Our battery-plant customers feed coating lines with the solvent NMP from 200 L drums, and stop the line whenever a drum runs out. We want a free-standing two-drum delivery cabinet that pumps filtered solvent into the plant's line.

1. Volume: 40 a year. A premium product: safety and clean liquid come before price.
2. Delivery must carry on through a drum change and when a filter clogs. Drums change over automatically.
3. Deliver 15 L/min at 0.3 MPa, filtered to 0.1 micron, at 15 to 35 °C. Liquid parts must bear 0.6 MPa.
4. Drums: 585 mm diameter, 880 high, 855 deep inside, G2 bung, up to 250 kg full. One person rolls them in from a cart with its deck at 325 mm and a flat bumper from 160 to 260 mm above the floor.
5. Drums are opened and connected only inside the cabinet, under exhaust. A drum of another chemical must not couple.
6. Contain a 220 L leak and report it.
7. On loss of power or air, or at an emergency stop, pumping stops and every automatic valve shuts.
8. Fit within 2,850 wide, 1,550 deep and 2,700 high, duct included. There are aisles in front and on the right; the rear is reached only in a shutdown. Dry mass at most 1,000 kg.
9. Plant connections: nitrogen and air at 0.6 MPa on 1/2 inch face seals; 220 V, 50 Hz, at most 600 W; exhaust flange with six holes on 194 mm, drawing 25 to 125 Pa; liquid flange with four holes on 37 mm; G3/4 drains; G1/2 fire water.
10. Treat the inside as a flammable-vapour area. NMP may touch only materials that it doesn't attack. Drum to earth: at most 10 ohms.
11. Operators take 500 mL samples from the front.

We have sheet-metal, welding, machining, plastics and electrical shops, with outside suppliers for castings, mouldings, finishing, glass, rubber and circuit boards.

## Design

**What the cabinet has to survive**

A full drum may weigh 250 kg; I design each bay for 300 kg. The liquid side must bear 0.6 MPa, which is also what a failed air regulator could put on it. I rate it at 0.69 MPa. The other cases are a drum that empties onto the floor, a wrong drum, a dead power supply, and vapour around electrical parts.

**Drums side by side, pumps to their right**

One drum behind the other would fit the depth, but the rear one couldn't be changed with the front one in place. So they stand side by side in a bay 1,545 mm wide inside.

The pump and filter panel is 1,575 tall. Above drums whose tops are near 1,200 it would end at 2,775, over the 2,700 limit. Behind the drums it would be serviced from the rear, which is closed in normal running. It goes in a room on the right, behind a service door onto the aisle. Electrical parts sit in front of it, and gas regulators in a loft over the drums. The body is 2,500 x 1,250 x 2,000.

The frame is 40 x 40 tube in 304 stainless, with 3 mm walls in the main posts and 2 mm in the rails. Painted steel would be cheaper, but NMP strips paint. Sheets of 1.5 to 3 mm are laser-cut, folded where needed and mostly welded on.

**Rolling in 300 kg by hand**

The first roller's top is at 320, 5 below the cart's deck. Each bed has eight bought 50 mm rollers. About five lie under a drum: 60 kg each if they share it evenly, 150 kg if only two do, against a rating of 160. They fall 1.5 mm per 110 mm pitch, which keeps the drum in its curved cradle without a catch. Guides stand 600 apart for the 585 drum and splay to 650 at the door.

**Catching a whole drum**

The drum sump is about 1,533 x 1,156 x 146 inside. Less its sloping floor it holds 250 L, of which the two roller beds take up about 15. The floor falls 1 in 75 to a gutter and a well with an optical leak switch. A pipe joins it to a second sump of 134 L under the pumps.

**Opening a drum under a low ceiling**

Only 437 mm lies between drum top and ceiling, while the dip tube reaches 845 below the bung face. A rigid steel tube couldn't go in. A conductive PFA tube can be bowed toward the door.

Supply, return and nitrogen blanket share one PFA dispense head with three concentric O-rings, so the operator makes one connection instead of three. A ring on the head has two keys, which must find their notches in the insert that the operator screws into the drum's bung. On a wrong code the head stands 14 mm high, more than the nut's 12 mm of thread, and its poppet, which needs 5 mm of lift, stays shut.

**Moving the liquid**

Pushing the liquid out with nitrogen would need no pump, but 0.3 MPa on a 585 mm drum lid is 80 kN. A motor pump needs a motor certified for vapour and suffers when it runs dry. I choose air-driven double-diaphragm pumps, which may run dry and simply stall against a shut line.

The effective area is 45 cm² and the stroke 20 mm, so one stroke moves 90 mL. For 15 L/min a pump makes 83 double strokes a minute; 110 would give nearly 20 L/min.

There are two trains, each with pump, dampener and 0.1 micron filter. Either can serve either drum. Each filter stands with its head below and its bowl above: the bowl lifts off upward, and gas gathers at the top, where a 0.6 mm orifice bleeds it back to the drum.

**Valves that shut by themselves**

Ball valves would need a stem seal in the solvent. The ten automatic valves have an unpierced PTFE-faced diaphragm instead, opened by air and shut by a spring. The 48 mm piston, less its 10 mm stem, gives 865 N at 0.5 MPa, of which 450 N is left after the spring, so the spring gives about 415 N. Liquid at 0.69 MPa on both sides of the seat acts on the diaphragm out to the crest of its fold, 24.6 mm across, and pushes back with about 330 N.

A safety relay cuts the solenoids and dumps the air. Emergency stop, heat, leaks, an open service door, lost purge and lost exhaust all trip it without the controller.

**Keeping vapour from the electrics**

Flameproof boxes for every device would be heavy and awkward to wire. One welded enclosure purged with nitrogen holds the controls. In the drum bay and pump room, position, leak and liquid sensors run on intrinsically safe circuits, heat detectors are flameproof, and instruments and solenoids are encapsulated. The loft is walled off from both, but it too counts as a vapour area, so its dump valve and two gas pressure switches are encapsulated. The hand scanner is intrinsically safe: an ordinary one would have to read a drum's label before the drum goes in. Its cradle stays outside, in a niche of the front. The enclosure holds about 260 L. At 26 L/min, four volumes take 40 minutes before start-up.

**Materials and processes for 40 a year**

NMP attacks FKM, nitrile, PVC and acrylic. Liquid parts are therefore 316 or 316L stainless, PFA, PTFE and FFKM; windows are wired glass and door seals EPDM foam. The head's poppet spring is 304 wire.

Forty cabinets don't justify dies or moulds. Pump housings, valve bodies and filter heads are turned and milled from solid. That asks for round chambers, straight drilled passages and flats for clamping. The main liquid pipes are 19.05 x 1.6 tube, with one bend radius of 38 for a single bending tool, and straight ends for orbital welding. Four-screw flanges let pumps and filters come out.

Regulators, rollers, hinges, handles, castors, sensors, controls, cartridges and most hose fittings are bought.

**Order of assembly**

1. Weld the frame, lower in the sumps, then add liners, cradle, enclosure, front and skins. Passivate and fill-test.
2. Fit feet, castors, dock pads, drains and roller beds.
3. Weld the pipework on its panel in a clean room, add pumps, filters and actuators, and slide the panel in from the right.
4. Fit dispense heads, gas parts, roof lines and damper.
5. Fit the wired mounting plate and front instruments.
6. Hang the doors, close the covers, then pressure-test, flush and try every interlock.

**Check against the brief**

1. Volume: met, with no dies or moulds. Price: not costed.
2. Continuous delivery: two drums and two trains provide it; to be tested. It is missed when a drum change takes longer than 10 minutes, as lost exhaust then stops both sides. A clogged cartridge is replaced only with the whole cabinet shut down. A protected airflow switch in the exhaust duct, set by test with the doors open and shut, must replace the draught switch: it lets a drum change take longer, yet trips at once when the fan fails. Its mounting in the duct and its cable's way are still to be worked out. Can the buyer keep cartridge changes for planned stops? Up to about 0.6 L of gas may enter at a changeover and must leave through the filter's bleed.
3. Flow: to be tested, at both 15 and 35 °C. At 20 L/min I estimate that suction takes 91 of the 103 kPa available from the left drum, so this is the narrowest margin; 15 L/min is easier. Filtration: met by the 0.1 micron cartridge. Pressure: rated 0.69 MPa, to be tested.
4. Drums: met for size, and for roller load as long as two rollers share it. The push that one person needs for a full drum is to be measured. Taken as a bare tube, the bottom front rail would sag 3 mm as the second drum rolls in if the posts hold its ends rigid, and 12, at the edge of yielding, if they don't. The welded sill stiffens it, and by how much must be worked out before release; if that still leaves it near yielding, it needs a foot under its middle.
5. Connection inside: to be tested, as the dip tube must bow in under 437 mm of headroom until drums come with theirs fitted, and vapour must be captured with a door open. At 25 Pa the duct draws at most 0.11 m³/s, about 0.1 m/s through one open door, where fume hoods commonly have 0.4 to 0.5. A screen that narrows the opening, or a stronger exhaust from the buyer, has to be settled first. Wrong drum: missed. The keys match head to insert, but the insert fits any G2 bung, so another chemical is caught only by scanning the drum's label. The solvent's supplier must fit the keyed insert and dip tube at filling, under a cap, and none may be kept loose at the cabinet; that costs a set for every drum in circulation, and the buyer has to arrange it. Such drums must not be stacked, as the insert rises 48 mm above the bung's face and the drum's rim at most 25. The right drum must go in with its bung to the rear or right, because its supply hose is short.
6. Leak: met, about 235 L in the drum sump around the roller beds against 220, and the joined 134 L sump takes any excess, with a switch in each well.
7. Shutting down: the springs exceed the liquid's push at 0.69 MPa by only about 85 N; tight shut-off and every interlock are to be tested.
8. Size: met, 2,565 x 1,365 x 2,420 over feet, handles, drains and duct. Mass: 770 kg by estimate, though adding up the pieces gives nearer 870. Both are under 1,000; to be weighed.
9. Connections: met as drawn, with 1/2 inch face seals, six holes on 194 mm, four on 37, G3/4 drains and G1/2 fire water. Power: met, rated 500 W of the 600 allowed; the only mains load is a 100 W supply.
10. Vapour: missed at the enclosure. The purge protects it, but the operator times the 40 minutes and nothing enforces it, and a lost purge stops the pumps without cutting the enclosure's mains. A protected purge controller must keep the mains off until the 40 minutes have run, and cut them when the purge fails. Still to be worked out are its place, how it measures the gas that leaves by the relief vent, and how the mains run through it. The model below lacks this controller and the airflow switch, and still hangs two loose dip tubes with keyed inserts in the drum bay; all three hold up its release. Lost exhaust trips only after 10 minutes, to allow a drum change, until the airflow switch is in. Materials: met in the liquid path; cable jackets that a spill can wet are to be tested. Earthing: to be tested.
11. Samples: met, with two hand valves and a 500 mL bottle behind a front hatch.

design.py (build123d, millimetres) builds the pieces and their assembly, and ends with product, the parts list, where each made piece names the folder of its shop programs. Its other words: bodies: what moves as one, the first standing still; joins: how the copies of a body hold; joints: a tree, each at 0 in the pose drawn; stops: copies that meet at the end of a range; loops: pins that close a linkage; followers: pushed along until they touch; springs: their two ends; order: each copy with the way it comes from, and how far; show: about six seconds of the product at work; carries: the load of its use; yearly: how many are made in a year; spec: the ratings, loads, sizes and flows of such a product; drives: what moves each axis; tools: tool points with their payload; harnesses: wires and cables with their ends, holds and runs, cut to length. Part 1 of 10:

FILE: design.py
"""Two-drum solvent delivery cabinet. x runs from the left side, y back from the front face, z up from the floor."""

import math
from collections import defaultdict, namedtuple
from contextlib import contextmanager

from build123d import *


# ---------------------------------------------------------------- cabinet
WIDTH, TOP, BASE = 2500, 2000, 100
DEPTH = 1250
TUBE, TUBE_R, RAIL_WALL, POST_WALL = 40, 4, 2, 3
HALF = TUBE / 2
SKIN, SHEET, PLATE = 1.5, 2, 3
SPLIT, JAMB = 1585, 1992  # right edge of the drum bay, left edge of the control doorway
SILL, LINTEL = 295, 1600
MIDDLE = (TUBE + SPLIT) / 2
REAR, RIGHT, INSIDE = DEPTH - TUBE, WIDTH - TUBE, SHEET + TUBE  # inner faces of the frame
FLOOR, EAVES = BASE + TUBE, TOP - TUBE
BAY_W, ROOM_W, INNER_D = SPLIT - TUBE, RIGHT - SPLIT - TUBE, REAR - INSIDE
INNER_Y = (INSIDE + REAR) / 2
LAP = 10  # outer skins stop this far inside the frame's edge
FIT = 4  # on each side of a weldment that is lowered into the frame; lapped strips close the gap
ROOF_JOINT, ROOF_RAIL_Y, LOFT_RAIL_Y = 908, 900, 275
INLET_COVER_ROWS, LOFT_COVER_ROWS = (HALF, LOFT_RAIL_Y - LAP), (LOFT_RAIL_Y + LAP, ROOF_RAIL_Y)
ROOF_SCREWS = [-720, -240, 240, 720]
COVER_SCREWS = [200 + 340 * i for i in range(6)]
COVER_GASKET, COVER_GAP = 3, 2  # foam under the screwed covers, free and squeezed
ACCESS_AT, ACCESS, ACCESS_LAP = (180, 1165), (170, 500), 24  # a hand's way from the right bay to the sample taps, scanner and dial
ACCESS_SCREWS = [(side * (ACCESS[0] + ACCESS_LAP) / 2, n * (ACCESS[1] + ACCESS_LAP) / 2) for side in (-1, 1) for n in (-1, 0, 1)]
SUMP_H, WELL_Y, WELL_X, DRAIN_Z = 148, 960, (MIDDLE, 2250), 76  # the drum sump holds 250 L, the pump sump 134
SUMP_D, RIM_W, SILL_D = INNER_D - 2 * FIT, 12, INSIDE + 10  # rim strips and the sill's flange reach over the sumps' walls
SUMP_FALL, GUTTER, PACKER, PACKER_T = 75, 120, 30, (10, 5)  # the floors fall 1 in 75 to a gutter with the well
OVERFLOW_D, OVERFLOW_Z = 42.4, 225  # a pipe joins the two sumps
WASTE_AT, WASTE_INLETS, WASTE_TOP = (2350, 1020, 225), [-30 - 24 * i for i in range(5)], 36  # vents and drains leave here for the plant's solvent waste
SUMP_TOP, CEILING, BACK_WALL = FLOOR + SUMP_H + SHEET, 1630, 1020
BOX_D, BOX_LEFT, BOX_RIGHT = 340, JAMB + FIT, RIGHT - FIT  # walls of the electrical enclosure
NOTCH_PLAY = 1  # above and below the rails that these walls are notched for; the seam fills it
FOOT_PLATE, FOOT_PLATE_T, CASTOR_AT, CASTOR_BOLTS, CASTOR_TRAIL, CASTOR_DROP = 170, 8, 105, 84, 22, 57
LIFTING_POINTS = [(x, y) for x in (HALF, WIDTH - HALF) for y in (HALF, DEPTH - HALF)]
WELL_D, WELL_FLOOR, DRAIN_PIPE, DRAIN_BORE, DRAIN_L = 76, -18, 26.9, 20.5, 265  # the drain valves turn clear behind the frame
DRAIN_Y = WELL_Y + 30
PAD_X = [MIDDLE + side * (134 + 235 * i) for side in (-1, 1) for i in range(3)]
PAD_Z, PAD_T, PAD_SCREWS = 208, 12, (-35, 0, 35)

# ---------------------------------------------------------------- doors
GAP, DOOR_T, DOOR_SWING, HATCH_SWING = 4, 25, 120, 180
ARM_L, ARM_W, ARM_T, ARM_PLAY, ARM_HOLE, ARM_PIN = 230, 20, 4, 0.1, 8, 12  # a stay stops each door short of its neighbour and of the stop button
PIVOT_IN, PIVOT_DEPTH, LUG_W = 120, 45.5, 30  # from the hinge line, and behind the door's face
TRACK, TRACK_W, TRACK_DEPTH = (95, 370), 36, 24  # its ends from the hinge line; its slot behind the door's face
STOP_W, STOP_T, STOP_Y, SEAL_T = 20, 4, 29, 6  # the door's rim sinks 2 into closed-cell EPDM foam, which bears NMP
HINGE, HINGE_T, HINGE_HOLES, HINGE_RISE, HINGE_IN = 50, 6, 15, 6.5, 1
GLASS_T, GLASS_LAP, BEAD, BEAD_WALL, BEAD_OUT, FRAME_W = 6, 12, 10, 2, 25, 30
HOOP_R, GLASS_ROOM, GLAZING_LIP = 3 * BEAD, BEAD_OUT - BEAD / 2 - GLASS_LAP, 3
GLASS_R = HOOP_R - BEAD / 2 - GLASS_ROOM  # the pane's corners follow the hoop, 8 inside it
MESH_PITCH, MESH_WIRE = 20, 0.6
LATCH_W, LATCH_LONG, LATCH_SHORT, LATCH_HEAD, LEVER_RISE, LEVER_LIFT, CAM_REACH = 32, 130, 110, 18, 5.5, 45, 45
CAM_Y = STOP_Y + STOP_T
CAM_W, RAMP_FROM, RAMP_DEPTH, RAMP_ANGLE = 18, 18, 2.6, 30  # ramps on the cam draw the door into its seal
RAMP_W = RAMP_DEPTH / math.tan(math.radians(RAMP_ANGLE))
STRAP_RISE = 120  # from a door's earth stud up to the frame's
LUG_T = 1
VENT_Z, VENT_L, VENT_W, VENT_PITCH = 477, 102, 12, 30
VENT_X = [side * (35 + VENT_PITCH * i) for side in (-1, 1) for i in range(7)]
SHUTTER_TRAVEL, SHUTTER_BUTTONS, BUTTON_D = VENT_PITCH / 2, (-255, 255), 20
# hinges: heights from the door's middle; window: width, height, height of its middle; latch: from the free edge, height, length
Door = namedtuple("Door", "w h hinges window latch")
DOOR_Z, LOFT_Z, SERVICE_Z = (SILL + LINTEL) / 2, (LINTEL + TOP) / 2, (SILL + EAVES) / 2
FOUR_HINGES = [370 * (i - 1.5) for i in range(4)]
DRUM_DOOR = Door((BAY_W - 3 * GAP) / 2, LINTEL - SILL - 2 * GAP, FOUR_HINGES, (500, 860, 1090 - DOOR_Z), (47.5, 1093 - DOOR_Z, LATCH_LONG))
UPPER_DOOR = Door((BAY_W - TUBE) / 2 - 2 * GAP, EAVES - LINTEL - TUBE - 2 * GAP, [-91, 91], (546, 196, 0), (50, 0, LATCH_SHORT))
CONTROL_DOOR = Door(RIGHT - JAMB - 2 * GAP, DRUM_DOOR.h, FOUR_HINGES, None, (50, 1087 - DOOR_Z, LATCH_LONG))
SERVICE_DOOR = Door(REAR - BOX_D - TUBE - 2 * GAP, EAVES - SILL - 2 * GAP, FOUR_HINGES, (500, 860, 0), (50, 0, LATCH_LONG))
BAY_X = [MIDDLE + side * (DRUM_DOOR.w + GAP) / 2 for side in (-1, 1)]
CONTROL_X, SERVICE_Y = (JAMB + RIGHT) / 2, (BOX_D + TUBE + REAR) / 2

# ---------------------------------------------------------------- control front
NICHE_X, NICHE_W, NICHE_D = 1764, 218, 100
SCANNER_Z, SCANNER_H, TAP_Z, TAP_H, HATCH_Z, HATCH_H = 1302, 300, 971, 96, 689, 300
SAMPLE_D, SAMPLE_LIP, BOTTLE_D = 160, 20, 72  # the box's floor lies below the hatch
SAMPLE_FLOOR = HATCH_Z - HATCH_H / 2 - SAMPLE_LIP
TAP_X, TAP_PORT, TAP_BEHIND = (-41, 41), 24, 18
TAG_DROP, TAG_SWING, TAG_OUT = 36, 18, SHEET + NICHE_D + 1
HATCH_EDGE, HATCH_HINGES, LOCK_X = 1 - NICHE_W / 2, (-69, 69), 75
HATCH_DOOR = Door(NICHE_W - 2, HATCH_H - 2, HATCH_HINGES, None, None)
CRADLE_X, CRADLE_SCREWS, SCANNER_CORD = 0, (-60, 60), (92, 136)
SCANNER_TILT, SCANNER_LIFT, SCANNER_PLAY = 20, 110, 0.3  # the cradle's pockets rise outward, so that its weight keeps the scanner in them
DIAL_AT, DIAL_D, DIAL_BODY, DIAL_STUDS = (1759, 1801), 120, 100, 110
LIGHT_AT, LIGHT_W, LIGHT_H, LIGHT_D, LENS_H, LIGHT_SCREWS = (2203, 1800), 86, 216, 40, 32, (-80, 80)
LENS_FLUTES = [13 * n for n in range(-2, 3)]
SIGN_AT, SIGN = (2378, 1969), (154, 60)
SCREEN_Z, SCREEN_BEZEL, SCREEN_BODY, SCREEN = 1351, (320, 245), (290, 215), (218, 167)
SCREEN_STUDS = [(x, y) for x in (-152, 152) for y in (-90, 90)]
BUTTON_Z, BUTTON_X, STOP_Z, BUTTON_HOLE = 1129, (-83, 0, 83), 1026, 22.3

# ---------------------------------------------------------------- drum bay
ROLLER_D, ROLLER_L, ROLLER_Z, BED_Y, BED_L = 50, 600, 295, 510, 900
AXLE_D, AXLE_FLATS, AXLE_OUT = 14, 10, 6  # the rollers lift out of their slots when the sump is cleaned
ROLLERS = [(110 * i - 410, ROLLER_Z - 1.5 * i) for i in range(8)]  # along the bed, and height: the fall keeps the drum in its cradle
BED_BOLTS, BED_FOOT, BED_TIES, BED_PAD_T = (-345, 420), 25, (-250, 250), (10, 20)  # the rear pads stand in the gutter
BED_Z = FLOOR + SHEET + BED_PAD_T[1]
GUIDE_TOP, GUIDE_NOTCH, LEAD_IN, LEAD_ANGLE = ROLLER_Z + 45 - BED_Z, ROLLER_Z + 17 - BED_Z, 96, 15  # the guides open to 650 at the door
CRADLE_Z, CRADLE_R, CRADLE_Y, CRADLE_FRONT, CRADLE_H, CRADLE_END, CRADLE_ARC = 720, 300, 630, 740, 45, 100, 134
EARTH_BOLTS, DRUM_KG = (-28, 2), 300
PLENUM_X, PLENUM_D = 281, 180
PLENUM_SLOTS = [(100 + 25 * i, z) for i in range(7) for z in (1318, 1229, 912, 822)]
PLENUM_SCREWS = [(PLENUM_X + LAP / 2, 552 + 210 * i) for i in range(5)]
RELIEF_X, RELIEF_Z, VENT_TUBE_Z, VENT_PORT_X, VENT_OFF = (413, 1264), 1430, (1118, 1064), 258, 25
VENT_TUBE, VENT_BORE, RELIEF_Y, RELIEF_PORT, RELIEF_ARM, RELIEF_TOP = 9.53, 7.73, BACK_WALL - SKIN - VENT_OFF, 40, 18, 72
HOSE_WAYS, HOSE_WAY_Z = ((570, 660), (880, 1010)), (1238, 1380)
HEAD_X, HEAD_Y, CUP_Z, CUP_FLOOR = [x + 64 for x in RELIEF_X], 900, 1395, 8
BRACKET_W, BRACKET_LEG, BRACKET_NOSE, BRACKET_LIP = 80, 70, 68, 22  # of the shelf that carries a parking cup
# Heights count from the head's nose. Three O-rings part supply (inmost), return and blanket gas (outmost)
Land = namedtuple("Land", "d floor shoulder seal")  # a bore of the socket, its floor, the head's shoulder above that, the O-ring
NOSE, WAIST, CROWN = LANDS = Land(24, -1, 0, 5), Land(44, 11, 16, 20.5), Land(52, 26, 32, 36.5)
CORD, GLAND_DEPTH, GLAND_W = 2.5, 2.2, 3.4  # squeezed by 12 per cent
HEAD_SEAT, HEAD_RIM, HEAD_SHOULDER, HEAD_PORT, HEAD_RETAINER, HEAD_BOSS, HEAD_TOP = 18, 56, 78, 92, 100, 106, 122
HEAD_D, HEAD_FLAT, PORT_FLOOR, PASSAGE_D, PASSAGE_CIRCLE, POPPET_BORE, POPPET_LIFT = 76, 34, 14, 6, 30.2, 21, 5
POPPET_TRAVEL = POPPET_LIFT + 3  # the insert's pin never drives the stem onto its retainer
PASSAGE_TOP = HEAD_PORT - 4
PASSAGES = [Vector(PASSAGE_CIRCLE / 2, 0).rotate(Axis.Z, angle) for angle in (0, -74, -106)]  # one for gas, two for the return
COUPLING, COUPLING_PITCH, NUT_THREAD, COLLAR_T = 72, 3, 12, 5  # the captive nut rises by its thread's length, clear of the socket
NUT_OFF = 360 * NUT_THREAD / COUPLING_PITCH  # four turns
KEY_D, KEY_T, KEY_W, KEY_GROOVE, KEY_CODE = 59.2, 5, 6, 50, (60, 195)  # the angles of two keys tell NMP drums from others
KEYS = [(KEY_D / 2 * math.cos(math.radians(a)), KEY_D / 2 * math.sin(math.radians(a))) for a in KEY_CODE]
KEY_FLOOR = HEAD_RIM - NUT_THREAD - 2  # on a wrong code the head stands too high for the nut to start or the poppet to lift
BUNG, BUNG_FACE, BUNG_RELIEF, BUNG_GROOVE, BUNG_GROOVE_DEPTH = 59.6, 8, 4, (71, 60.6), 3.1  # G2 drum bung
INSERT_FOOT, INSERT_WEB, INSERT_D, INSERT_FLATS, INSERT_FLANGE = -12, -8, 84, 75, 10
REDUCER_FOOT, REDUCER_D, REDUCER_NECK, REDUCER_VENT = -42, 45, 28, 6
Flare = namedtuple("Flare", "d bore thread pitch flats")  # a hose, and the nut that clamps its flared cuff on a fitting's nose
SUPPLY_FLARE, RETURN_FLARE, GAS_FLARE = Flare(19, 16, 25.4, 1.27, 30), Flare(12.7, 9.5, 19.05, 1.27, 24), Flare(10, 8, 15.88, 1.27, 21)  # 1-20, 3/4-20, 5/8-20
FLARES = {"supply": SUPPLY_FLARE, "return": RETURN_FLARE, "gas": GAS_FLARE}
FLARE_RELIEF, FLARE_THREAD, FLARE_NOSE, FLARE_NUT, FLARE_CONE, FITTING_HEX, ELBOW_STUD, ELBOW_H, ELBOW_AT = 4, 15, 27, 34, 2, 8, 11, 40, (20, 0, 24)
STIRRUP_Z, STIRRUP_W, STIRRUP_FOOT, STIRRUP_D = 1535, 90, 70, 8  # the drum hoses are tied up to stirrups under the ceiling
STIRRUPS = {"left front": (400, 400, 5), "left drum": (450, 620, 0), "middle": (960, 450, 0), "right front": (1320, 470, 15), "right drum": (1330, 585, 10)}  # x, y and heading
HANGER_Z, HANGER_L, HANGER_SLOTS = 1100, 300, (70, 170)
DIP_D, DIP_BORE, DIP_TOP, DIP_FOOT, DIP_TAIL, DIP_BEVEL = 19, 16, -70, BUNG_FACE - 845, 26, 30  # the tip stands 10 above the floor of a drum 855 deep
SENSOR_OUT, SENSOR_BLOCK_T, DOOR_SENSE_GAP, LEAK_PROBE = 32, 10, 1.5, 84  # range 4 is sure to 2.3 on stainless; 40 mL in a well wet the probe
SENSOR_TIP = CAM_Y + SENSOR_BLOCK_T - SKIN - DOOR_SENSE_GAP
DRUM_SWITCH_DROP, DRUM_SWITCH_SUNK, DRUM_SWITCH_TIP = 57, 1, 24  # under the middle of the band: 1 to 3.5 from a drum anywhere between its guides; range 8 is sure to 4.5 on stainless

# ---------------------------------------------------------------- exhaust, gas and roof
DUCT_X, DUCT_Y, DUCT_D, DUCT_FLANGE, DUCT_FLANGE_T, DUCT_BOLTS = 181, 1100, 150, 215, 6, 194
DUCT_JOINT, DUCT_TOP, DUCT_GASKET, DAMPER_Z, DAMPER_BOSS, DAMPER_PIN = 2223, 2420, 2, 2322, (73, 108), 22
DUCT_DIAL_Y, DUCT_DIAL_Z, DUCT_TAP, BLADE_SCREWS, BLADE_FLAT = 935, 2300, 4.2, (-35, 35), 144
DUCT_TAP_Z, DUCT_TAP_ANGLE = 2120, 20  # in the back of the stub, on the cabinet's side of the damper
GAS_X, GAS_Y, GAS_PITCH, REGULATOR_Z, GAUGE_Z = (505, 1212), 75, (-149, 0, 149), 1737, 1855
GAS_PANEL = (-347, 263)  # its edges, from the middle regulator
HEADER_Y, HEADER, HEADER_L, GAUGE_PORT = 170, 25, 360, 45
BONDED_T, GAS_FILTER_L, DUMP_BODY, DUMP_COIL, DUMP_INLET = 2, 60, 40, 55, 115
TUBE_STOP, SHUT_OFF_STUB, STOP_VALVE_END, PADLOCK_AT = 17, 80, 36, 22  # the nitrogen's shut-off is reached beside the left panel
INLET_X, RISER_TOP = (1119, 1383), 2250
WATER_X, WATER_Y, WATER_Z, WATER_VALVE_Z, SOCKET_H = 1766, 300, 1850, 2088, 26
RINSE_Z = 1560  # the red-handled PVC line brings rinse water to a coupling in the drum bay
FIRE_INLETS = (1680, WATER_Y), (2230, 700)  # the sprinklers of drum bay and pump room have steel sockets of their own, with no valve
OUTLET_X, OUTLET_TOP = 2279, 2330
CONDUITS = ([(2323, 200, 2035), (2323, 200, 2125), (2165, 200, 2212), (2165, 200, 2290)], [(2372, 240, 2035), (2372, 240, 2135), (2262, 240, 2190), (2262, 240, 2290)])
ROOF = TOP + SKIN

# ---------------------------------------------------------------- process module
PIPE, PIPE_BORE, PIPE_R = 19.05, 15.85, 38  # 3/4 inch tube, wall 1.6
HALF_INCH, QUARTER_INCH = 12.7, 6.35
HALF_INCH_BORE, QUARTER_INCH_BORE, FACE_SEAL_BORE = 10.3, 4.55, 10.2
G14, G38, G12, G34 = 13.16, 16.66, 20.96, 26.44  # pipe threads
PITCH = {3: 0.5, 4: 0.7, 5: 0.8, 6: 1, 8: 1.25, 12: 1.75, G14: 1.337, G38: 1.337, G12: 1.814, G34: 1.814}
TAP_RUN_OUT = 2.5  # pitches of core hole below a blind thread
PANEL_W, PANEL_Z, PANEL_RAILS, PANEL_SCREWS = 760, (325, 1900), (340, 750, 1670, 1880), (-365, -125, 125, 365)
PANEL_X, STAND_OFF = JAMB + PLATE, 72  # the panel's face, and the plane of the pipes before it
PIPE_X = PANEL_X + STAND_OFF
TEE, VALVE_END, VALVE_BODY, VALVE_SCREWS = 30, 40, 50, (-16, 16)
VALVE_FOOT, VALVE_FLOOR, VALVE_SEAT, VALVE_LEDGE, VALVE_TOP, VALVE_LIFT = -24, 11, 12, 26, 36, 4
VALVE_CHAMBER, VALVE_BEAD, VALVE_BORE, MEMBRANE, THRUST_T = 36, 16, 13, 1, 2.5
MEMBRANE_TOP = VALVE_LEDGE + MEMBRANE
BONNET, BONNET_RELIEF, VALVE_OUTLET, VALVE_OUTLET_X = 42, 2.5, (16, 9), 13
VALVE_U = TEE + VALVE_END
INLET_ROW, PURGE_ROW, SUPPLY_ROW, RETURN_ROW, FILTER_ROW, OUTLET_ROW, UNION_Z = 400, 810, 870, 970, 1330, 1740, 1920
FLANGE_D, FLANGE_T, FLANGE_L, FLANGE_BOLTS, GASKET_FREE, GASKET_T = 50, 8, 18, 37, 2, 1.5
PORT = FLANGE_L + GASKET_T
PUMP_U, PUMP_Z, RISER_U, DRUM_PIPE_U, NIPPLE_L, SHORT_NIPPLE_L, BACK_PRESSURE_L, DRAIN_BOSS_L = 190, 610, 325, 180, 46, 23, 100, 32
SAMPLE_ROW = RETURN_ROW + 2 * TEE + 2 * NIPPLE_L + BACK_PRESSURE_L
METER_L = OUTLET_ROW - VALVE_END - FILTER_ROW - 5 * TEE
TAIL_X, TAIL_L, SUPPLY_TAIL_Z, RETURN_TAIL_Z = 1680, 20, 1320, 1360
SUPPLY_X, RETURN_X = TAIL_X + 80, TAIL_X + 160  # where the drum pipes rise behind the panel
STAY_Z, STAY_L, SADDLE_T, SADDLE_SCREWS = 1180, 270, 1.5, (-20, 20)
PUMP_R, PUMP_FLAT, PUMP_FACE, PUMP_END, PUMP_BOLTS, CHAMBER_R, STROKE = 68, 62, 38, 93, 118, 48, 10
PISTON_D, PISTON_T, DIAPHRAGM_T, PUMP_ROD, BUSH_D, PUMP_PASSAGE = 56, 4, 2, 16, 20.04, 40
PISTON_EDGE, HOUSING_EDGE = 3, 2.5  # radii that the diaphragm rolls on
HUB_D, HUB_T, PISTON_ROOM = 36, 6, 2  # the outer piston thickens toward its stud, and the chamber's floor follows it
ROD_END = PUMP_FACE - DIAPHRAGM_T - PISTON_T
CHAMBER_FLOOR, HUB_FLOOR = (PUMP_FACE + t + STROKE + PISTON_ROOM for t in (PISTON_T, HUB_T))
BALL_D, BALL_X, BALL_LIFT, SEAT_D, SEAT_BORE, SEAT_T, CAGE_D, FLUTE_D = 19, 70, 5, 28, 14, 6, 19.5, 8
BALL_RISE = math.sqrt(BALL_D**2 - SEAT_BORE**2) / 2
CAGE_H, SEAT_GLAND, SEAT_REBATE, SEAT_PRESS = round(BALL_RISE + BALL_D / 2 + BALL_LIFT, 1), 33.2, 1.55, 0.08
MANIFOLD_H, MANIFOLD_W, MANIFOLD_SCREWS, PUMP_FEET, PUMP_PAD_T, AIR_FLAT, AIR_NOTCH, AIR_SCREWS = 32, 58, (-21, 21), (42, 18), 4, 60, 41, (-22, 22)
PUMP_PORT, MANIFOLD_END = PUMP_FLAT + MANIFOLD_H, PUMP_END + 1
FILTER_FLAT, FILTER_LIP, FILTER_INLET, BOWL_D, BOWL_L, BOWL_COLLAR, BOWL_THREAD = 50, 48, 32, 85, 238, 20, 98  # the bowl's end keeps the cartridge's plug in its bore against a backward flow
BOWL_GROOVE, BOWL_GROOVE_DEPTH, PLUG_SEALS = (90, 82), 2.3, (7, 15)
FILTER_U = VALVE_U + VALVE_END + SHORT_NIPPLE_L + PORT + FILTER_FLAT
BLEED_SPOUT, VENT_SPOUT, VENT_RETURNS = (26, 0, 18), (26, 0, 36), [(0, side * 9, 26) for side in (-1, 1)]
# name: place across the panel, height, and the way the liquid runs through it (across, up)
VALVES = {"train a inlet": (-VALVE_U, INLET_ROW, (-1, 0)), "train b inlet": (VALVE_U, INLET_ROW, (1, 0)), "purge": (VALVE_U, PURGE_ROW, (-1, 0)),
          "drum a supply": (-VALVE_U, SUPPLY_ROW, (1, 0)), "drum b supply": (VALVE_U, SUPPLY_ROW, (-1, 0)),
          "drum a return": (-VALVE_U, RETURN_ROW, (-1, 0)), "drum b return": (VALVE_U, RETURN_ROW, (1, 0)),
          "train a outlet": (-VALVE_U, FILTER_ROW, (1, 0)), "train b outlet": (VALVE_U, FILTER_ROW, (-1, 0)), "delivery": (0, OUTLET_ROW, (0, 1))}

# ---------------------------------------------------------------- electrics
MOUNT, MOUNT_T, MOUNT_Z, MOUNT_OFF = (396, 1130), 2.5, 995, 20
MOUNT_Y, MOUNT_SCREWS = BOX_D - SKIN - MOUNT_OFF - MOUNT_T, [(x, y) for x in (-130, 130) for y in (-552, 552)]
DIN_ROWS, DIN_L, DIN_H, DIN_SCREWS, END_STOP_W = (412, 205, 0, -365), 290, 7.5, (-135, 135), 6
TRUNK_X, TRUNK_Y, TRUNK_L, TRUNK_SCREWS = 175, 40, 1000, (-430, 0, 430)
BRANCH_ROWS, BRANCH_L, BRANCH_SCREWS, SLOT_PITCH = (520, 305, 105, -105, -290, -440), 306, (-120, 120), 18
WIRE_LEVEL = 30  # wires enter the terminals, and lie in the ducts, this far before the plate
WIRE_Y = MOUNT_Y - WIRE_LEVEL
BOARD_Y, BOARD, BOARD_T, BOARD_CORNER, BOARD_OFF = -185, (200, 90), 1.6, 2, 20
BOARD_HOLES = [(x, y) for x in (-95, 0, 95) for y in (-40, 40)]
BOARD_PLUGS = {"J1": (77, -38), "J2": (56, 34), "J3": (-45, -14), "J4": (45, -38), "J5": (22, -38), "J6": (-22, -38), "J7": (-50, -38), "J8": (-78, -38)}
ISLAND_Y, ISLAND_SCREWS, ISLAND_PORT, ISLAND_TOP, ISLAND_END = -510, (-105, 105), -22, 66, 89
STATIONS = [16 * (i - 4.5) for i in range(len(VALVES))]
BRIDGE_H, ACTUATOR_TOP, AIR_PORT, GLAND_HOLE, SMALL_GLAND_HOLE, BULKHEAD_HOLE = 5, 106, 42, 25.5, 12.5, 14.5
LACING_D, LACING_T, LACING_RISE, LONG_BAR, SHORT_BAR, STUD_PLATE_T = 6, 4, 30, 920, 400, 2
LOW_RISE = LACING_RISE - 2 * FIT  # the mounting plate passes between two short bars in the enclosure
CROSSING_Y, TIE_PITCH = 380, 140  # bars carry cables and hoses from the partition to the enclosure
SPINE_D, SPINE_RISE, SPINE_L, SPINE_U, SPINE_Z, SPINE_TAIL = 8, 300, 1222, 28, 480, 12  # the bar that carries the hoses before the valves
REAR_GLANDS = {"instrument": (CONTROL_X + TRUNK_X, 1720), "pump": (CONTROL_X + TRUNK_X, 360), "hose": (CONTROL_X - 140, 360)}  # x, z
PURGE_VENT = (CONTROL_X + 60, 360)  # x, z: low in the rear wall, far from the nitrogen's inlet
PURGE_SWITCH = (CONTROL_X + 40, 1740)  # x, z: set to 160 Pa, above the pump room's strongest suction and below the relief vent
ROOM_HEAT_DETECTOR = (CONTROL_X + 110, 1860)  # x, z: its probe stands out of the rear wall, under the pump room's roof
ISOLATOR_AT, ISOLATOR_CASE, ISOLATOR_FACE = (200, 1700), 56, WIDTH + SKIN - BOX_RIGHT  # y, z; its handle is on the right side, outside the purged room
ISOLATOR_LOCK = ISOLATOR_FACE + 17
PURGE_VALVE_OFF, PURGE_VALVE_TOP, PLUNGER_TRAVEL = 28, 50, 5  # beside the control door's switch
SIDE_GLANDS = {"scanner": (WIRE_Y, MOUNT_Z + BRANCH_ROWS[1]), "sensor": (WIRE_Y, MOUNT_Z + BRANCH_ROWS[3])}  # y, z
BULKHEADS = {"purge": (200, 1780), "dial": (100, DIAL_AT[1])}  # y, z
PARTITION_GLANDS = {"gas": (230, 1690), "switch": (420, 1780), "door": (160, 1560), "drum": (985, 680)}  # y, z
BLANKET_STEM, BLANKET_INLET = 30, (0, -40, 20)
DRAUGHT_SWITCH, HEAT_DETECTOR = (340, 800), (700, 560)

X, Y, Z = Vector(1, 0, 0), Vector(0, 1, 0), Vector(0, 0, 1)
DUCT_TAP_WAY = Y.rotate(Axis.Z, DUCT_TAP_ANGLE)
CUT = Mode.SUBTRACT


# ================================================================ features, added to the part that is being built
def point(p):
    """A bare number is a height on the z axis."""
    return Vector(0, 0, p) if isinstance(p, (int, float)) else Vector(p)


def rod(d, start, end, mode=Mode.ADD):
    run = point(end) - point(start)
    add(Solid.make_cylinder(d / 2, run.length, Plane(point(start), z_dir=run)), mode=mode)


def bore(d, start, end):
    rod(d, start, end, CUT)


def tap_drill(d, pitch=None):
    return round(d - (pitch or PITCH[d]), 1)


def drilled(d, start, end):
    """A blind hole that ends in the point of a 140 degree drill."""
    high = (point(end) - point(start)).length
    plane = Plane(point(start), z_dir=point(end) - point(start))
    outline = [(0, 0, 0), (d / 2, 0, 0), (d / 2, 0, high), (0, 0, high + d / 2 * math.tan(math.radians(20)))]
    revolve(Face(Wire.make_polygon([plane.from_local_coords(corner) for corner in outline])), Axis(plane.origin, plane.z_dir), mode=CUT)


def tapped(d, start, end):
    """A blind thread, with its core hole running on."""
    bore(d, start, end)
    drilled(tap_drill(d), start, point(end) + (point(end) - point(start)).normalized() * TAP_RUN_OUT * PITCH[d])


def pins(d, places, z0, z1, mode=Mode.ADD):
    with BuildSketch(Plane.XY.offset(z0)) as sketch:
        with Locations(*places):
            Circle(d / 2)
    extrude(sketch.sketch, z1 - z0, dir=Z, mode=mode)


def holes(d, places, z0=-20, z1=20):
    pins(d, places, z0, z1, CUT)


def block(xs, ys, zs, mode=Mode.ADD):
    low, high = zip(*map(sorted, (xs, ys, zs)))
    with Locations(low):
        Box(*(b - a for a, b in zip(low, high)), align=Align.MIN, mode=mode)


def slab(w, h, z0, z1, r=0, at=((0, 0),), mode=Mode.ADD):
    with BuildSketch(Plane.XY.offset(z0)) as sketch:
        with Locations(*at):
            RectangleRounded(w, h, r) if r else Rectangle(w, h)
    extrude(sketch.sketch, z1 - z0, dir=Z, mode=mode)


def window(w, h, r=0, at=((0, 0),)):
    slab(w, h, -20, 20, r, at, CUT)


def slots(length, w, places, angle=0):
    with BuildSketch() as sketch:
        with Locations(*places):
            SlotOverall(length, w, rotation=angle)
    extrude(sketch.sketch, 10, both=True, mode=CUT)


def hexagon(flats, z0, z1, mode=Mode.ADD):
    with BuildSketch(Plane.XY.offset(z0)) as sketch:
        RegularPolygon(flats / 2, 6, major_radius=False)
    extrude(sketch.sketch, z1 - z0, dir=Z, mode=mode)


def turn(*outline, mode=Mode.ADD):
    """Revolves an outline of (radius, height) about z."""
    with BuildSketch(Plane.XZ) as sketch:
        Polygon(*outline, align=None)
    revolve(sketch.sketch.faces(), Axis.Z, mode=mode)


def ring(outer, inner, z0, z1, mode=Mode.ADD):
    turn((inner / 2, z0), (outer / 2, z0), (outer / 2, z1), (inner / 2, z1), mode=mode)


def fold(edge, out, length, depth, t, wings=0):
    """A flange folded toward -z at inside radius t. edge: the middle of its outer corner; out: the way it faces; wings widen it past the bend."""
    plane = Plane((*edge, 0), x_dir=out, z_dir=out.cross(Z))
    with BuildSketch(plane) as bend:
        with Locations((-2 * t, -2 * t)):
            Circle(2 * t)
            Circle(t, mode=CUT)
            Rectangle(2 * t, 2 * t, align=Align.MIN, mode=Mode.INTERSECT)
    extrude(bend.sketch, length / 2, both=True)
    with BuildSketch(plane) as leg:
        with Locations((0, -2 * t)):
            Rectangle(t, depth - 2 * t, align=Align.MAX)
    extrude(leg.sketch, length / 2 + wings, both=True)


def channel(w, length, depth, t):
    """A U of sheet, w wide outside, with its back's outer face on z = 0."""
    slab(w - 4 * t, length, -t, 0)
    for side in (-1, 1):
        fold((side * w / 2, 0), X * side, length, depth, t)


def square_tube(length, wall=RAIL_WALL):
    slab(TUBE, TUBE, 0, length, TUBE_R)
    slab(TUBE - 2 * wall, TUBE - 2 * wall, 0, length, TUBE_R - wall, mode=CUT)


def bent_tube(d, inner, radius, corners):
    with BuildLine() as path:
        FilletPolyline(*corners, radius=radius)
    with BuildSketch(Plane(corners[0], z_dir=Vector(corners[1]) - Vector(corners[0]))) as section:
        Circle(d / 2)
        if inner:
            Circle(inner / 2, mode=CUT)
    sweep(section.sketch, path.wire())


Run = namedtuple("Run", "d bore radius corners")


def bent(run):
    with BuildPart() as part:
        bent_tube(*run)
    return part.part


def pipe_run(*corners):
    return Run(PIPE, PIPE_BORE, PIPE_R, [(*corner, 0) for corner in corners])


def circle_of(d, count, start=0):
    return [(d / 2 * math.cos(a), d / 2 * math.sin(a)) for a in (math.radians(start + 360 * i / count) for i in range(count))]


def square_of(x, y):
    return [(i * x, j * y) for i in (-1, 1) for j in (-1, 1)]


# ================================================================ list of pieces
PIECES = {}
SS304, SS316 = "stainless steel 304", "stainless steel 316L"


def title(make):
    return make.__name__.removeprefix("make_").replace("_", " ").capitalize()


def listed(entry):
    def enter(make):
        PIECES[title(make)] = entry if "bought" in entry else {"folder": make.__name__.removeprefix("make_"), **entry}
        return make
    return enter


def made(material=SS304, finish="stainless", **more):
    return listed({"material": material, "finish": finish, **more})


def bought(name, grams=None, material=SS304, finish="stainless", **more):
    return listed({"bought": name, "material": material, "finish": finish, **({"grams": grams} if grams else {}), **more})


def male(d, pitch, start, end):
    return {"male": True, "d": d, "pitch": pitch, "from": list(point(start)), "to": list(point(end))}


def female(d, pitch, start, end):
    return {**male(d, pitch, start, end), "male": False}


# ================================================================ screws, nuts and rings
def cap_screw(d, length):
    head, key = {5: (8.5, 4), 6: (10, 5)}[d]
    with BuildPart() as part:
        turn((0, -length), (d / 2, -length), (d / 2, 0), (head / 2, 0), (head / 2, d), (0, d))
        hexagon(key, d / 2, d, CUT)
    return part.part


def button_screw(d, length):
    head, high, key = {3: (5.7, 1.65, 2), 4: (7.6, 2.2, 2.5), 5: (9.5, 2.75, 3), 6: (10.5, 3.3, 4)}[d]
    with BuildPart() as part:
        turn((0, -length), (d / 2, -length), (d / 2, 0), (head / 2, 0), (head / 2, high), (0, high))
        fillet(part.edges().sort_by(Axis.Z)[-1], 0.8 * high)
        hexagon(key, 0.4 * high, high, CUT)
    return part.part


def hexagon_bolt(d, length):
    flats, high = {6: (10, 4), 8: (13, 5.3)}[d]
    with BuildPart() as part:
        hexagon(flats, 0, high)
        rod(d, -length, 0)
    return part.part


def nut(d, flats, high):
    with BuildPart() as part:
        hexagon(flats, 0, high)
        bore(d, 0, high)
    return part.part


def o_ring(inner, cord):
    with BuildPart() as part:
        Torus((inner + cord) / 2, cord / 2)
    return part.part


@bought("ISO4762 M5x16")
def make_cap_screw_m5x16():
    return cap_screw(5, 16)


@bought("ISO4762 M6x16")
def make_cap_screw_m6x16():
    return cap_screw(6, 16)


@bought("ISO4762 M6x35")
def make_cap_screw_m6x35():
    return cap_screw(6, 35)


@bought("ISO4762 M6x60")
def make_cap_screw_m6x60():
    return cap_screw(6, 60)


@bought("ISO4762 M6x65")
def make_cap_screw_m6x65():
    return cap_screw(6, 65)


@bought("ISO7380 M3x6")
def make_button_screw_m3x6():
    return button_screw(3, 6)


@bought("ISO7380 M4x8")
def make_button_screw_m4x8():
    return button_screw(4, 8)


@bought("ISO7380 M5x10")
def make_button_screw_m5x10():
    return button_screw(5, 10)


@bought("ISO4017 M6x12")
def make_bolt_m6x12():
    return hexagon_bolt(6, 12)


@bought("ISO4017 M8x12")
def make_bolt_m8x12():
    return hexagon_bolt(8, 12)


@bought("ISO4017 M8x25")
def make_bolt_m8x25():
    return hexagon_bolt(8, 25)


@bought("ISO4032 M4")
def make_nut_m4():
    return nut(4, 7, 3.2)


@bought("ISO4032 M8")
def make_nut_m8():
    return nut(8, 13, 6.8)


@bought("ISO4032 M16")
def make_nut_m16():
    return nut(16, 24, 14.8)


@bought("ISO7040 M8")
def make_lock_nut_m8():
    with BuildPart() as part:
        hexagon(13, 0, 6.8)
        turn((0, 6.8), (6.1, 6.8), (5.2, 9.2), (0, 9.2))
        bore(8, 0, 9.2)
    return part.part


@bought("ISO10642 M6x12")
def make_hinge_screw():
    with BuildPart() as part:
        turn((0, -12), (3, -12), (3, -3.72), (6.72, 0), (0, 0))
        hexagon(4, -2.6, 0, CUT)
    return part.part


@bought("ISO7089 M6")
def make_washer_m6():
    with BuildPart() as part:
        ring(12, 6.4, 0, 1.6)
    return part.part


@bought("serrated flange nut DIN 6923 M6, stainless, for an earth lug", 3, threads=[female(6, 1, 0, 6)])
def make_earth_nut():
    with BuildPart() as part:
        add(nut(6, 10, 6))
        turn((3, 0), (7, 0), (7, 1.1), (3, 2.5))
    return part.part


@bought("DIN137 M8")
def make_wave_washer_m8():
    with BuildPart() as part:
        ring(16, 8.4, 0, 0.5)
    return part.part


@bought("DIN315 M6")
def make_wing_nut():
    with BuildPart() as part:
        turn((0, 0), (6, 0), (4.8, 7.8), (0, 7.8))
        with BuildSketch(Plane.XZ):
            Polygon((4, 2.8), (5.5, 2.8), (11.5, 7.2), (15, 13.8), (10, 15.6), (4, 7.8), align=None)
            mirror(about=Plane.YZ)
        extrude(amount=1.2, both=True)
        bore(6, 0, 8)
    return part.part


@bought("weld stud M6x14, stainless", 3, threads=[male(6, 1, 1, 14)])
def make_weld_stud():
    with BuildPart() as part:
        rod(6, 0, 14)
    return part.part


@bought("spot-weld boss M6, 14 x 20, on a flange 38, stainless", 32, threads=[female(6, 1, MOUNT_OFF, 6)])
def make_weld_standoff():
    with BuildPart() as part:
        rod(14, 0, MOUNT_OFF)
        rod(38, 0, 1.5)
        bore(6, 6, MOUNT_OFF)
    return part.part


# ================================================================ frame
def hinge_holes(door, middle=0):
    return [middle + z + side * HINGE_HOLES for z in door.hinges for side in (-1, 1)]


BAY_HINGE_HOLES = hinge_holes(DRUM_DOOR, DOOR_Z) + hinge_holes(UPPER_DOOR, LOFT_Z)


def hinge_post(side, heights):
    """A post, tapped M6 for hinges toward that side of its front wall."""
    x = side * (HALF + GAP + HINGE_IN - HINGE_HOLES)
    with BuildPart() as part:
        square_tube(TOP - BASE, POST_WALL)
        for z in heights:
            bore(6, (x, -HALF, z - BASE), (x, 0, z - BASE))
    return part.part


def cover_post(foot, head):
    """A post, tapped M5 for the rear cover."""
    with BuildPart() as part:
        square_tube(head - foot, POST_WALL)
        for z in COVER_SCREWS:
            bore(5, (0, HALF, z - foot), (0, 0, z - foot))
    return part.part


@made()
def make_left_post():
    return hinge_post(1, BAY_HINGE_HOLES)


@made()
def make_middle_post():
    return hinge_post(-1, BAY_HINGE_HOLES)


@made()
def make_right_post():
    return hinge_post(-1, hinge_holes(CONTROL_DOOR, DOOR_Z))


@made()
def make_service_post():
    return hinge_post(-1, hinge_holes(SERVICE_DOOR, SERVICE_Z))


@made()
def make_cover_post():
    return cover_post(BASE, TOP)


@made()
def make_cover_jamb():
    return cover_post(FLOOR, EAVES)


@made()
def make_corner_post():
    with BuildPart() as part:
        square_tube(TOP - BASE, POST_WALL)
    return part.part


@made()
def make_jamb():
    with BuildPart() as part:
        square_tube(EAVES - FLOOR)
    return part.part


CAM_SLOT, CAM_SLOT_AT = (64, 6), (STOP_T + 3 - HALF, DOOR_Z + DRUM_DOOR.latch[1] + LATCH_LONG / 2 - LATCH_HEAD - SILL - 14)


@made()
def make_centre_post():
    with BuildPart() as part:
        square_tube(LINTEL - SILL)
        with BuildSketch(Plane.YZ):  # both latch cams swing into this slot
            with Locations(CAM_SLOT_AT):
                SlotOverall(*CAM_SLOT, rotation=90)
        extrude(amount=HALF, both=True, mode=CUT)
    return part.part


@made()
def make_mullion():
    with BuildPart() as part:
        square_tube(EAVES - LINTEL - TUBE)
    return part.part


@made()
def make_bay_rail():
    with BuildPart() as part:
        square_tube(BAY_W)
    return part.part


def tapped_rail(rows):
    """A rail across the bay, tapped M5 for the roof's covers."""
    with BuildPart() as part:
        square_tube(BAY_W)
        for y in rows:
            for x in ROOF_SCREWS:
                bore(5, (HALF, y, BAY_W / 2 + x), (0, y, BAY_W / 2 + x))
    return part.part


@made()
def make_roof_rail():
    return tapped_rail([0])


@made()
def make_loft_rail():
    return tapped_rail([-LAP, LAP])


@made()
def make_room_rail():
    with BuildPart() as part:
        square_tube(ROOM_W)
    return part.part


@made()
def make_side_rail():
    with BuildPart() as part:
        square_tube(REAR - TUBE)
    return part.part


@made()
def make_cross_rail():
    with BuildPart() as part:
        square_tube(INNER_D)
    return part.part


@made()
def make_panel_rail():
    with BuildPart() as part:
        square_tube(INNER_D)
        for u in PANEL_SCREWS:
            bore(5, (HALF, 0, SERVICE_Y + u - INSIDE), (0, 0, SERVICE_Y + u - INSIDE))
    return part.part


@made()
def make_doorway_rail():
    with BuildPart() as part:
        square_tube(RIGHT - JAMB)
    return part.part


@made()
def make_sump_rail():
    with BuildPart() as part:
        square_tube(JAMB - SPLIT - 2 * TUBE)  # closes the gap from the pump sump's rim to the wall
    return part.part


@made()
def make_service_sill():
    with BuildPart() as part:
        square_tube(REAR - BOX_D - TUBE)
    return part.part


@made()
def make_lifting_plug():
    with BuildPart() as part:
        side = TUBE - 2 * POST_WALL
        slab(side, side, -15, 0, 2)
        holes(12, [(0, 0)])  # M12 for an eye bolt, in the head of each corner post
    return part.part


@made()
def make_foot_plate():
    with BuildPart() as part:
        block((0, FOOT_PLATE), (0, FOOT_PLATE), (-FOOT_PLATE_T, 0))
        fillet(part.edges().filter_by(Axis.Z), TUBE_R)
        holes(17, [(HALF, HALF)])
        holes(8, [(CASTOR_AT + x, CASTOR_AT + y) for x, y in square_of(CASTOR_BOLTS / 2, CASTOR_BOLTS / 2)])
    return part.part


@bought("stainless levelling foot M16 x 100, base 100, 1500 kg", 520, threads=[male(16, 2, 42, 135)])
def make_levelling_foot():
    with BuildPart() as part:
        turn((0, 0), (50, 0), (50, 3), (46, 6), (19, 10), (15, 24), (8, 28), (8, 135), (0, 135))
        hexagon(21, 30, 41)
        holes(11, circle_of(70, 3, 30))  # for floor anchors
    return part.part


CASTOR = "low heavy swivel castor 60 x 52 nylon, plate 104 x 104, 300 kg"


@bought(CASTOR, 330)
def make_castor_plate():
    with BuildPart() as part:
        slab(104, 104, -4, 0, 8)
        rod(60, -12, -4)
        rod(16, -18, -12)
        rod(26, -21, -18)
        holes(9, square_of(CASTOR_BOLTS / 2, CASTOR_BOLTS / 2))
    return part.part


@bought(CASTOR, 420, finish="blackened steel")
def make_castor_fork():
    with BuildPart() as part:
        with BuildSketch(Plane.YZ):
            Polygon((-30, -12), (-30, -22), (CASTOR_TRAIL - 10, -CASTOR_DROP - 11), (CASTOR_TRAIL + 12, -CASTOR_DROP - 11), (CASTOR_TRAIL + 12, -12), align=None)
        extrude(amount=31, both=True)
        block((-27, 27), (-40, 40), (-80, -17.9), CUT)
        bore(16.1, -18, -12)
        rod(12, (-31, CASTOR_TRAIL, -CASTOR_DROP), (31, CASTOR_TRAIL, -CASTOR_DROP))
        for side in (-1, 1):
            rod(17, (side * 31, CASTOR_TRAIL, -CASTOR_DROP), (side * 38, CASTOR_TRAIL, -CASTOR_DROP))
    return part.part


@bought(CASTOR, 170, "PA6", "grey plastic")
def make_castor_wheel():
    with BuildPart() as part:
        turn((6.05, -26), (27, -26), (30, -23), (30, 23), (27, 26), (6.05, 26))
    return part.part


@made()
def make_sill():
    with BuildPart() as part:
        block((-BAY_W / 2, BAY_W / 2), (BASE, SILL - 2 * SHEET), (-SHEET, 0))
        fold((0, SILL), Y, BAY_W, SILL_D, SHEET)
        holes(5.5, [(x - MIDDLE, PAD_Z + z) for x in PAD_X for z in PAD_SCREWS])
    return part.part


@made()
def make_pad_strip():
    with BuildPart() as part:
        slab(max(PAD_X) - min(PAD_X) + STOP_W, 90, -STOP_T, 0)
        holes(5, [(x - MIDDLE, z) for x in PAD_X for z in PAD_SCREWS])
    return part.part


@made("UHMW-PE", "white plastic")
def make_dock_pad():
    with BuildPart() as part:
        slab(32, 105, 0, PAD_T, 2)
        holes(5.5, [(0, z) for z in PAD_SCREWS])
        holes(11, [(0, z) for z in PAD_SCREWS], PAD_T / 2, PAD_T)
    return part.part


# ================================================================ sumps, liners and skins
def sump_rise(y):
    """How far a sump's floor lies above its gutter."""
    return max(0, abs(y - WELL_Y) - GUTTER / 2) / SUMP_FALL


def sump_section(inset=0):
    near, far = INSIDE + FIT + inset, REAR - FIT - inset
    return [(near, SUMP_H), *((y, sump_rise(y) + inset) for y in (near, WELL_Y - GUTTER / 2, WELL_Y + GUTTER / 2, far)), (far, SUMP_H)]

def sump(length, well):
    """Front wall, falling floors, gutter and rear wall, folded from one sheet"""
    with BuildPart() as part:
        for inset, mode in ((0, Mode.ADD), (SHEET, CUT)):
            with BuildSketch(Plane.YZ) as section:
                Polygon(*sump_section(inset), align=None)
                fillet([wall.sort_by(Axis.Y)[0] for wall in section.vertices().group_by(Axis.X) if len(wall) == 2], 2 * SHEET - inset)
            extrude(section.sketch, length / 2 - FIT - SHEET, both=True, mode=mode)
        holes(WELL_D - 2 * PLATE, [(well, WELL_Y)])
    return part.part


@made()
def make_drum_sump():
    return sump(BAY_W, WELL_X[0] - MIDDLE)


@made()
def make_pump_sump():
    middle = RIGHT - ROOM_W / 2
    with BuildPart() as part:
        add(sump(ROOM_W, WELL_X[1] - middle))
        bore(DRAIN_PIPE + 0.2, *((WASTE_AT[0] - middle, y, WASTE_AT[2] - FLOOR) for y in (REAR - FIT - SHEET, REAR - FIT)))
    return part.part


@made()
def make_sump_end():
    with BuildPart() as part:
        slab(SUMP_D, SUMP_H, 0, SHEET)
    return part.part


@made()
def make_inner_sump_end():
    with BuildPart() as part:
        slab(SUMP_D, SUMP_H, 0, SHEET)
        holes(OVERFLOW_D + 0.2, [(0, OVERFLOW_Z - FLOOR - SUMP_H / 2)])
    return part.part


def rim_strip(length):
    """Cut to suit, laid on a sump's wall, pushed up to the rail and seal welded to both"""
    with BuildPart() as part:
        slab(length, RIM_W, -SHEET, 0)
    return part.part


@made()
def make_long_rim_strip():
    return rim_strip(INNER_D)


@made()
def make_short_rim_strip():
    return rim_strip(ROOM_W - 2 * RIM_W)


@made()
def make_overflow_pipe():
    with BuildPart() as part:
        ring(OVERFLOW_D, OVERFLOW_D - 2 * SHEET, -HALF - RIM_W, HALF + RIM_W)
    return part.part


def packer(t, wall=0):
    """It lies across the bearers and carries the sump's falling floor"""
    span = (-ROLLER_L / 2 - TUBE, ROLLER_L / 2 + TUBE)
    with BuildPart() as part:
        block(span, (-PACKER, 0), (0, t))
        if wall:
            fillet(part.edges().filter_by(Axis.X), wall)
            block(span, (wall - PACKER, -wall), (wall, t - wall), CUT)
    return part.part


@made()
def make_thick_packer():
    return packer(PACKER_T[0], RAIL_WALL)


@made()
def make_thin_packer():
    return packer(PACKER_T[1])


@made()
def make_drain_well():
    with BuildPart() as part:
        ring(WELL_D, WELL_D - 2 * PLATE, WELL_FLOOR, FLOOR - DRAIN_Z)
        bore(DRAIN_PIPE + 0.1, 0, (0, WELL_D, 0))
    return part.part


@made()
def make_well_bottom():
    with BuildPart() as part:
        rod(WELL_D, WELL_FLOOR - PLATE, WELL_FLOOR)
    return part.part


@made(threads=[male(G34, PITCH[G34], DRAIN_L, DRAIN_L - 17)])
def make_drain_nipple():
    with BuildPart() as part:
        turn((DRAIN_BORE / 2, 0), (DRAIN_PIPE / 2, 0), (DRAIN_PIPE / 2, DRAIN_L - 22), (G34 / 2, DRAIN_L - 21), (G34 / 2, DRAIN_L - 1.2), (G34 / 2 - 1.2, DRAIN_L), (DRAIN_BORE / 2, DRAIN_L))  # G3/4
    return part.part


DRAIN_VALVE = "stainless ball valve G3/4, PTFE seats, wing handle"


@bought(DRAIN_VALVE, 330, "stainless steel 316", threads=[female(G34, 1.814, -35, -21), female(G34, 1.814, 35, 21)])
def make_drain_valve():
    with BuildPart() as part:
        hexagon(32, -35, 35)
        rod(42, -17, 17)
        rod(18, 0, (30, 0, 0))
        bore(20, -35, 35)
        for side in (-1, 1):
            bore(G34, side * 21, side * 35)
        Sphere(16, mode=CUT)
        bore(10.1, 0, (30, 0, 0))
    return part.part


@bought(DRAIN_VALVE, 90, "stainless steel 316")
def make_drain_valve_ball():
    with BuildPart() as part:
        Sphere(15.95)
        rod(10, 0, (32, 0, 0))
        block((30.1, 42), (-5, 5), (-20, 20))
        bore(20, -20, 20)
    return part.part


@bought("waste manifold, five 6 compression inlets, DN20 weld end", 620, SS316)
def make_waste_manifold():
    with BuildPart() as part:
        slab(30, 30, WASTE_INLETS[-1] - 14, -14, 3)
        rod(DRAIN_PIPE, -14, 0)
        for z in WASTE_INLETS:
            rod(14, z, (WASTE_TOP, 0, z))
            bore(4, z, (WASTE_TOP, 0, z))
        bore(DRAIN_BORE, WASTE_INLETS[-1] - 8, 0)
    return part.part


def bay_side(top):
    """A side wall of the drum bay, which stands on the sump's rim strip and is notched for the sill."""
    block((TUBE, REAR), (SUMP_TOP, top), (0, SKIN))
    block((TUBE, SILL_D), (SUMP_TOP, SILL), (0, SKIN), CUT)


@made()
def make_left_liner():
    with BuildPart() as part:
        bay_side(CEILING)
    return part.part


@made()
def make_partition():
    with BuildPart() as part:
        bay_side(EAVES)
        low, high = HOSE_WAY_Z
        for near, far in HOSE_WAYS:
            window(far - near, high - low, 8, [((near + far) / 2, (low + high) / 2)])
        window(*ACCESS, 15, [ACCESS_AT])
        holes(7, [(ACCESS_AT[0] + y, ACCESS_AT[1] + z) for y, z in ACCESS_SCREWS])
        holes(19.2, [(WATER_Y, WATER_Z), (WATER_Y, RINSE_Z)])
        holes(GLAND_HOLE, PARTITION_GLANDS.values())
    return part.part


def access_plate(t, hole=5.5):
    slab(*(side + 2 * ACCESS_LAP for side in ACCESS), 0, t, 8)
    holes(hole, ACCESS_SCREWS)


@made()
def make_access_frame():
    with BuildPart() as part:
        access_plate(STOP_T, 5)
        window(*ACCESS, 15)
    return part.part


@made()
def make_access_cover():
    with BuildPart() as part:
        access_plate(SHEET)
    return part.part


@made("foam", "black rubber")
def make_access_gasket():
    with BuildPart() as part:
        access_plate(COVER_GASKET)
        window(*ACCESS, 15)
    return part.part


@made()
def make_back_liner():
    with BuildPart() as part:
        block((PLENUM_X, SPLIT - SKIN), (SUMP_TOP, CEILING), (-SKIN, 0))
        holes(3, PLENUM_SCREWS)
    return part.part


@made()
def make_plenum_face():
    with BuildPart() as part:
        block((TUBE + SKIN, PLENUM_X + LAP), (SUMP_TOP, CEILING), (0, SKIN))
        slots(66, 9, PLENUM_SLOTS, 90)
        holes(3.4, PLENUM_SCREWS)
        holes(12.2, [(VENT_PORT_X, z) for z in VENT_TUBE_Z])
    return part.part


@made()
def make_plenum():
    with BuildPart() as part:
        channel(PLENUM_X - TUBE - SKIN, CEILING - SUMP_TOP, PLENUM_D, SKIN)  # open below, where it draws vapour off the sump
    return part.part


@made()
def make_ceiling():
    with BuildPart() as part:
        block((TUBE, SPLIT - SKIN), (TUBE, REAR), (0, SKIN))
        holes(DUCT_D - 2 * SKIN, [(DUCT_X, DUCT_Y)])
        holes(19.5, [(MIDDLE, WATER_Y)])
        holes(GLAND_HOLE, [DRAUGHT_SWITCH, HEAT_DETECTOR, *((x, RELIEF_Y) for x in RELIEF_X)])
    return part.part


@made()
def make_left_skin():
    with BuildPart() as part:
        block((LAP, DEPTH - LAP), (BASE + LAP, TOP - LAP), (-SKIN, 0))
    return part.part
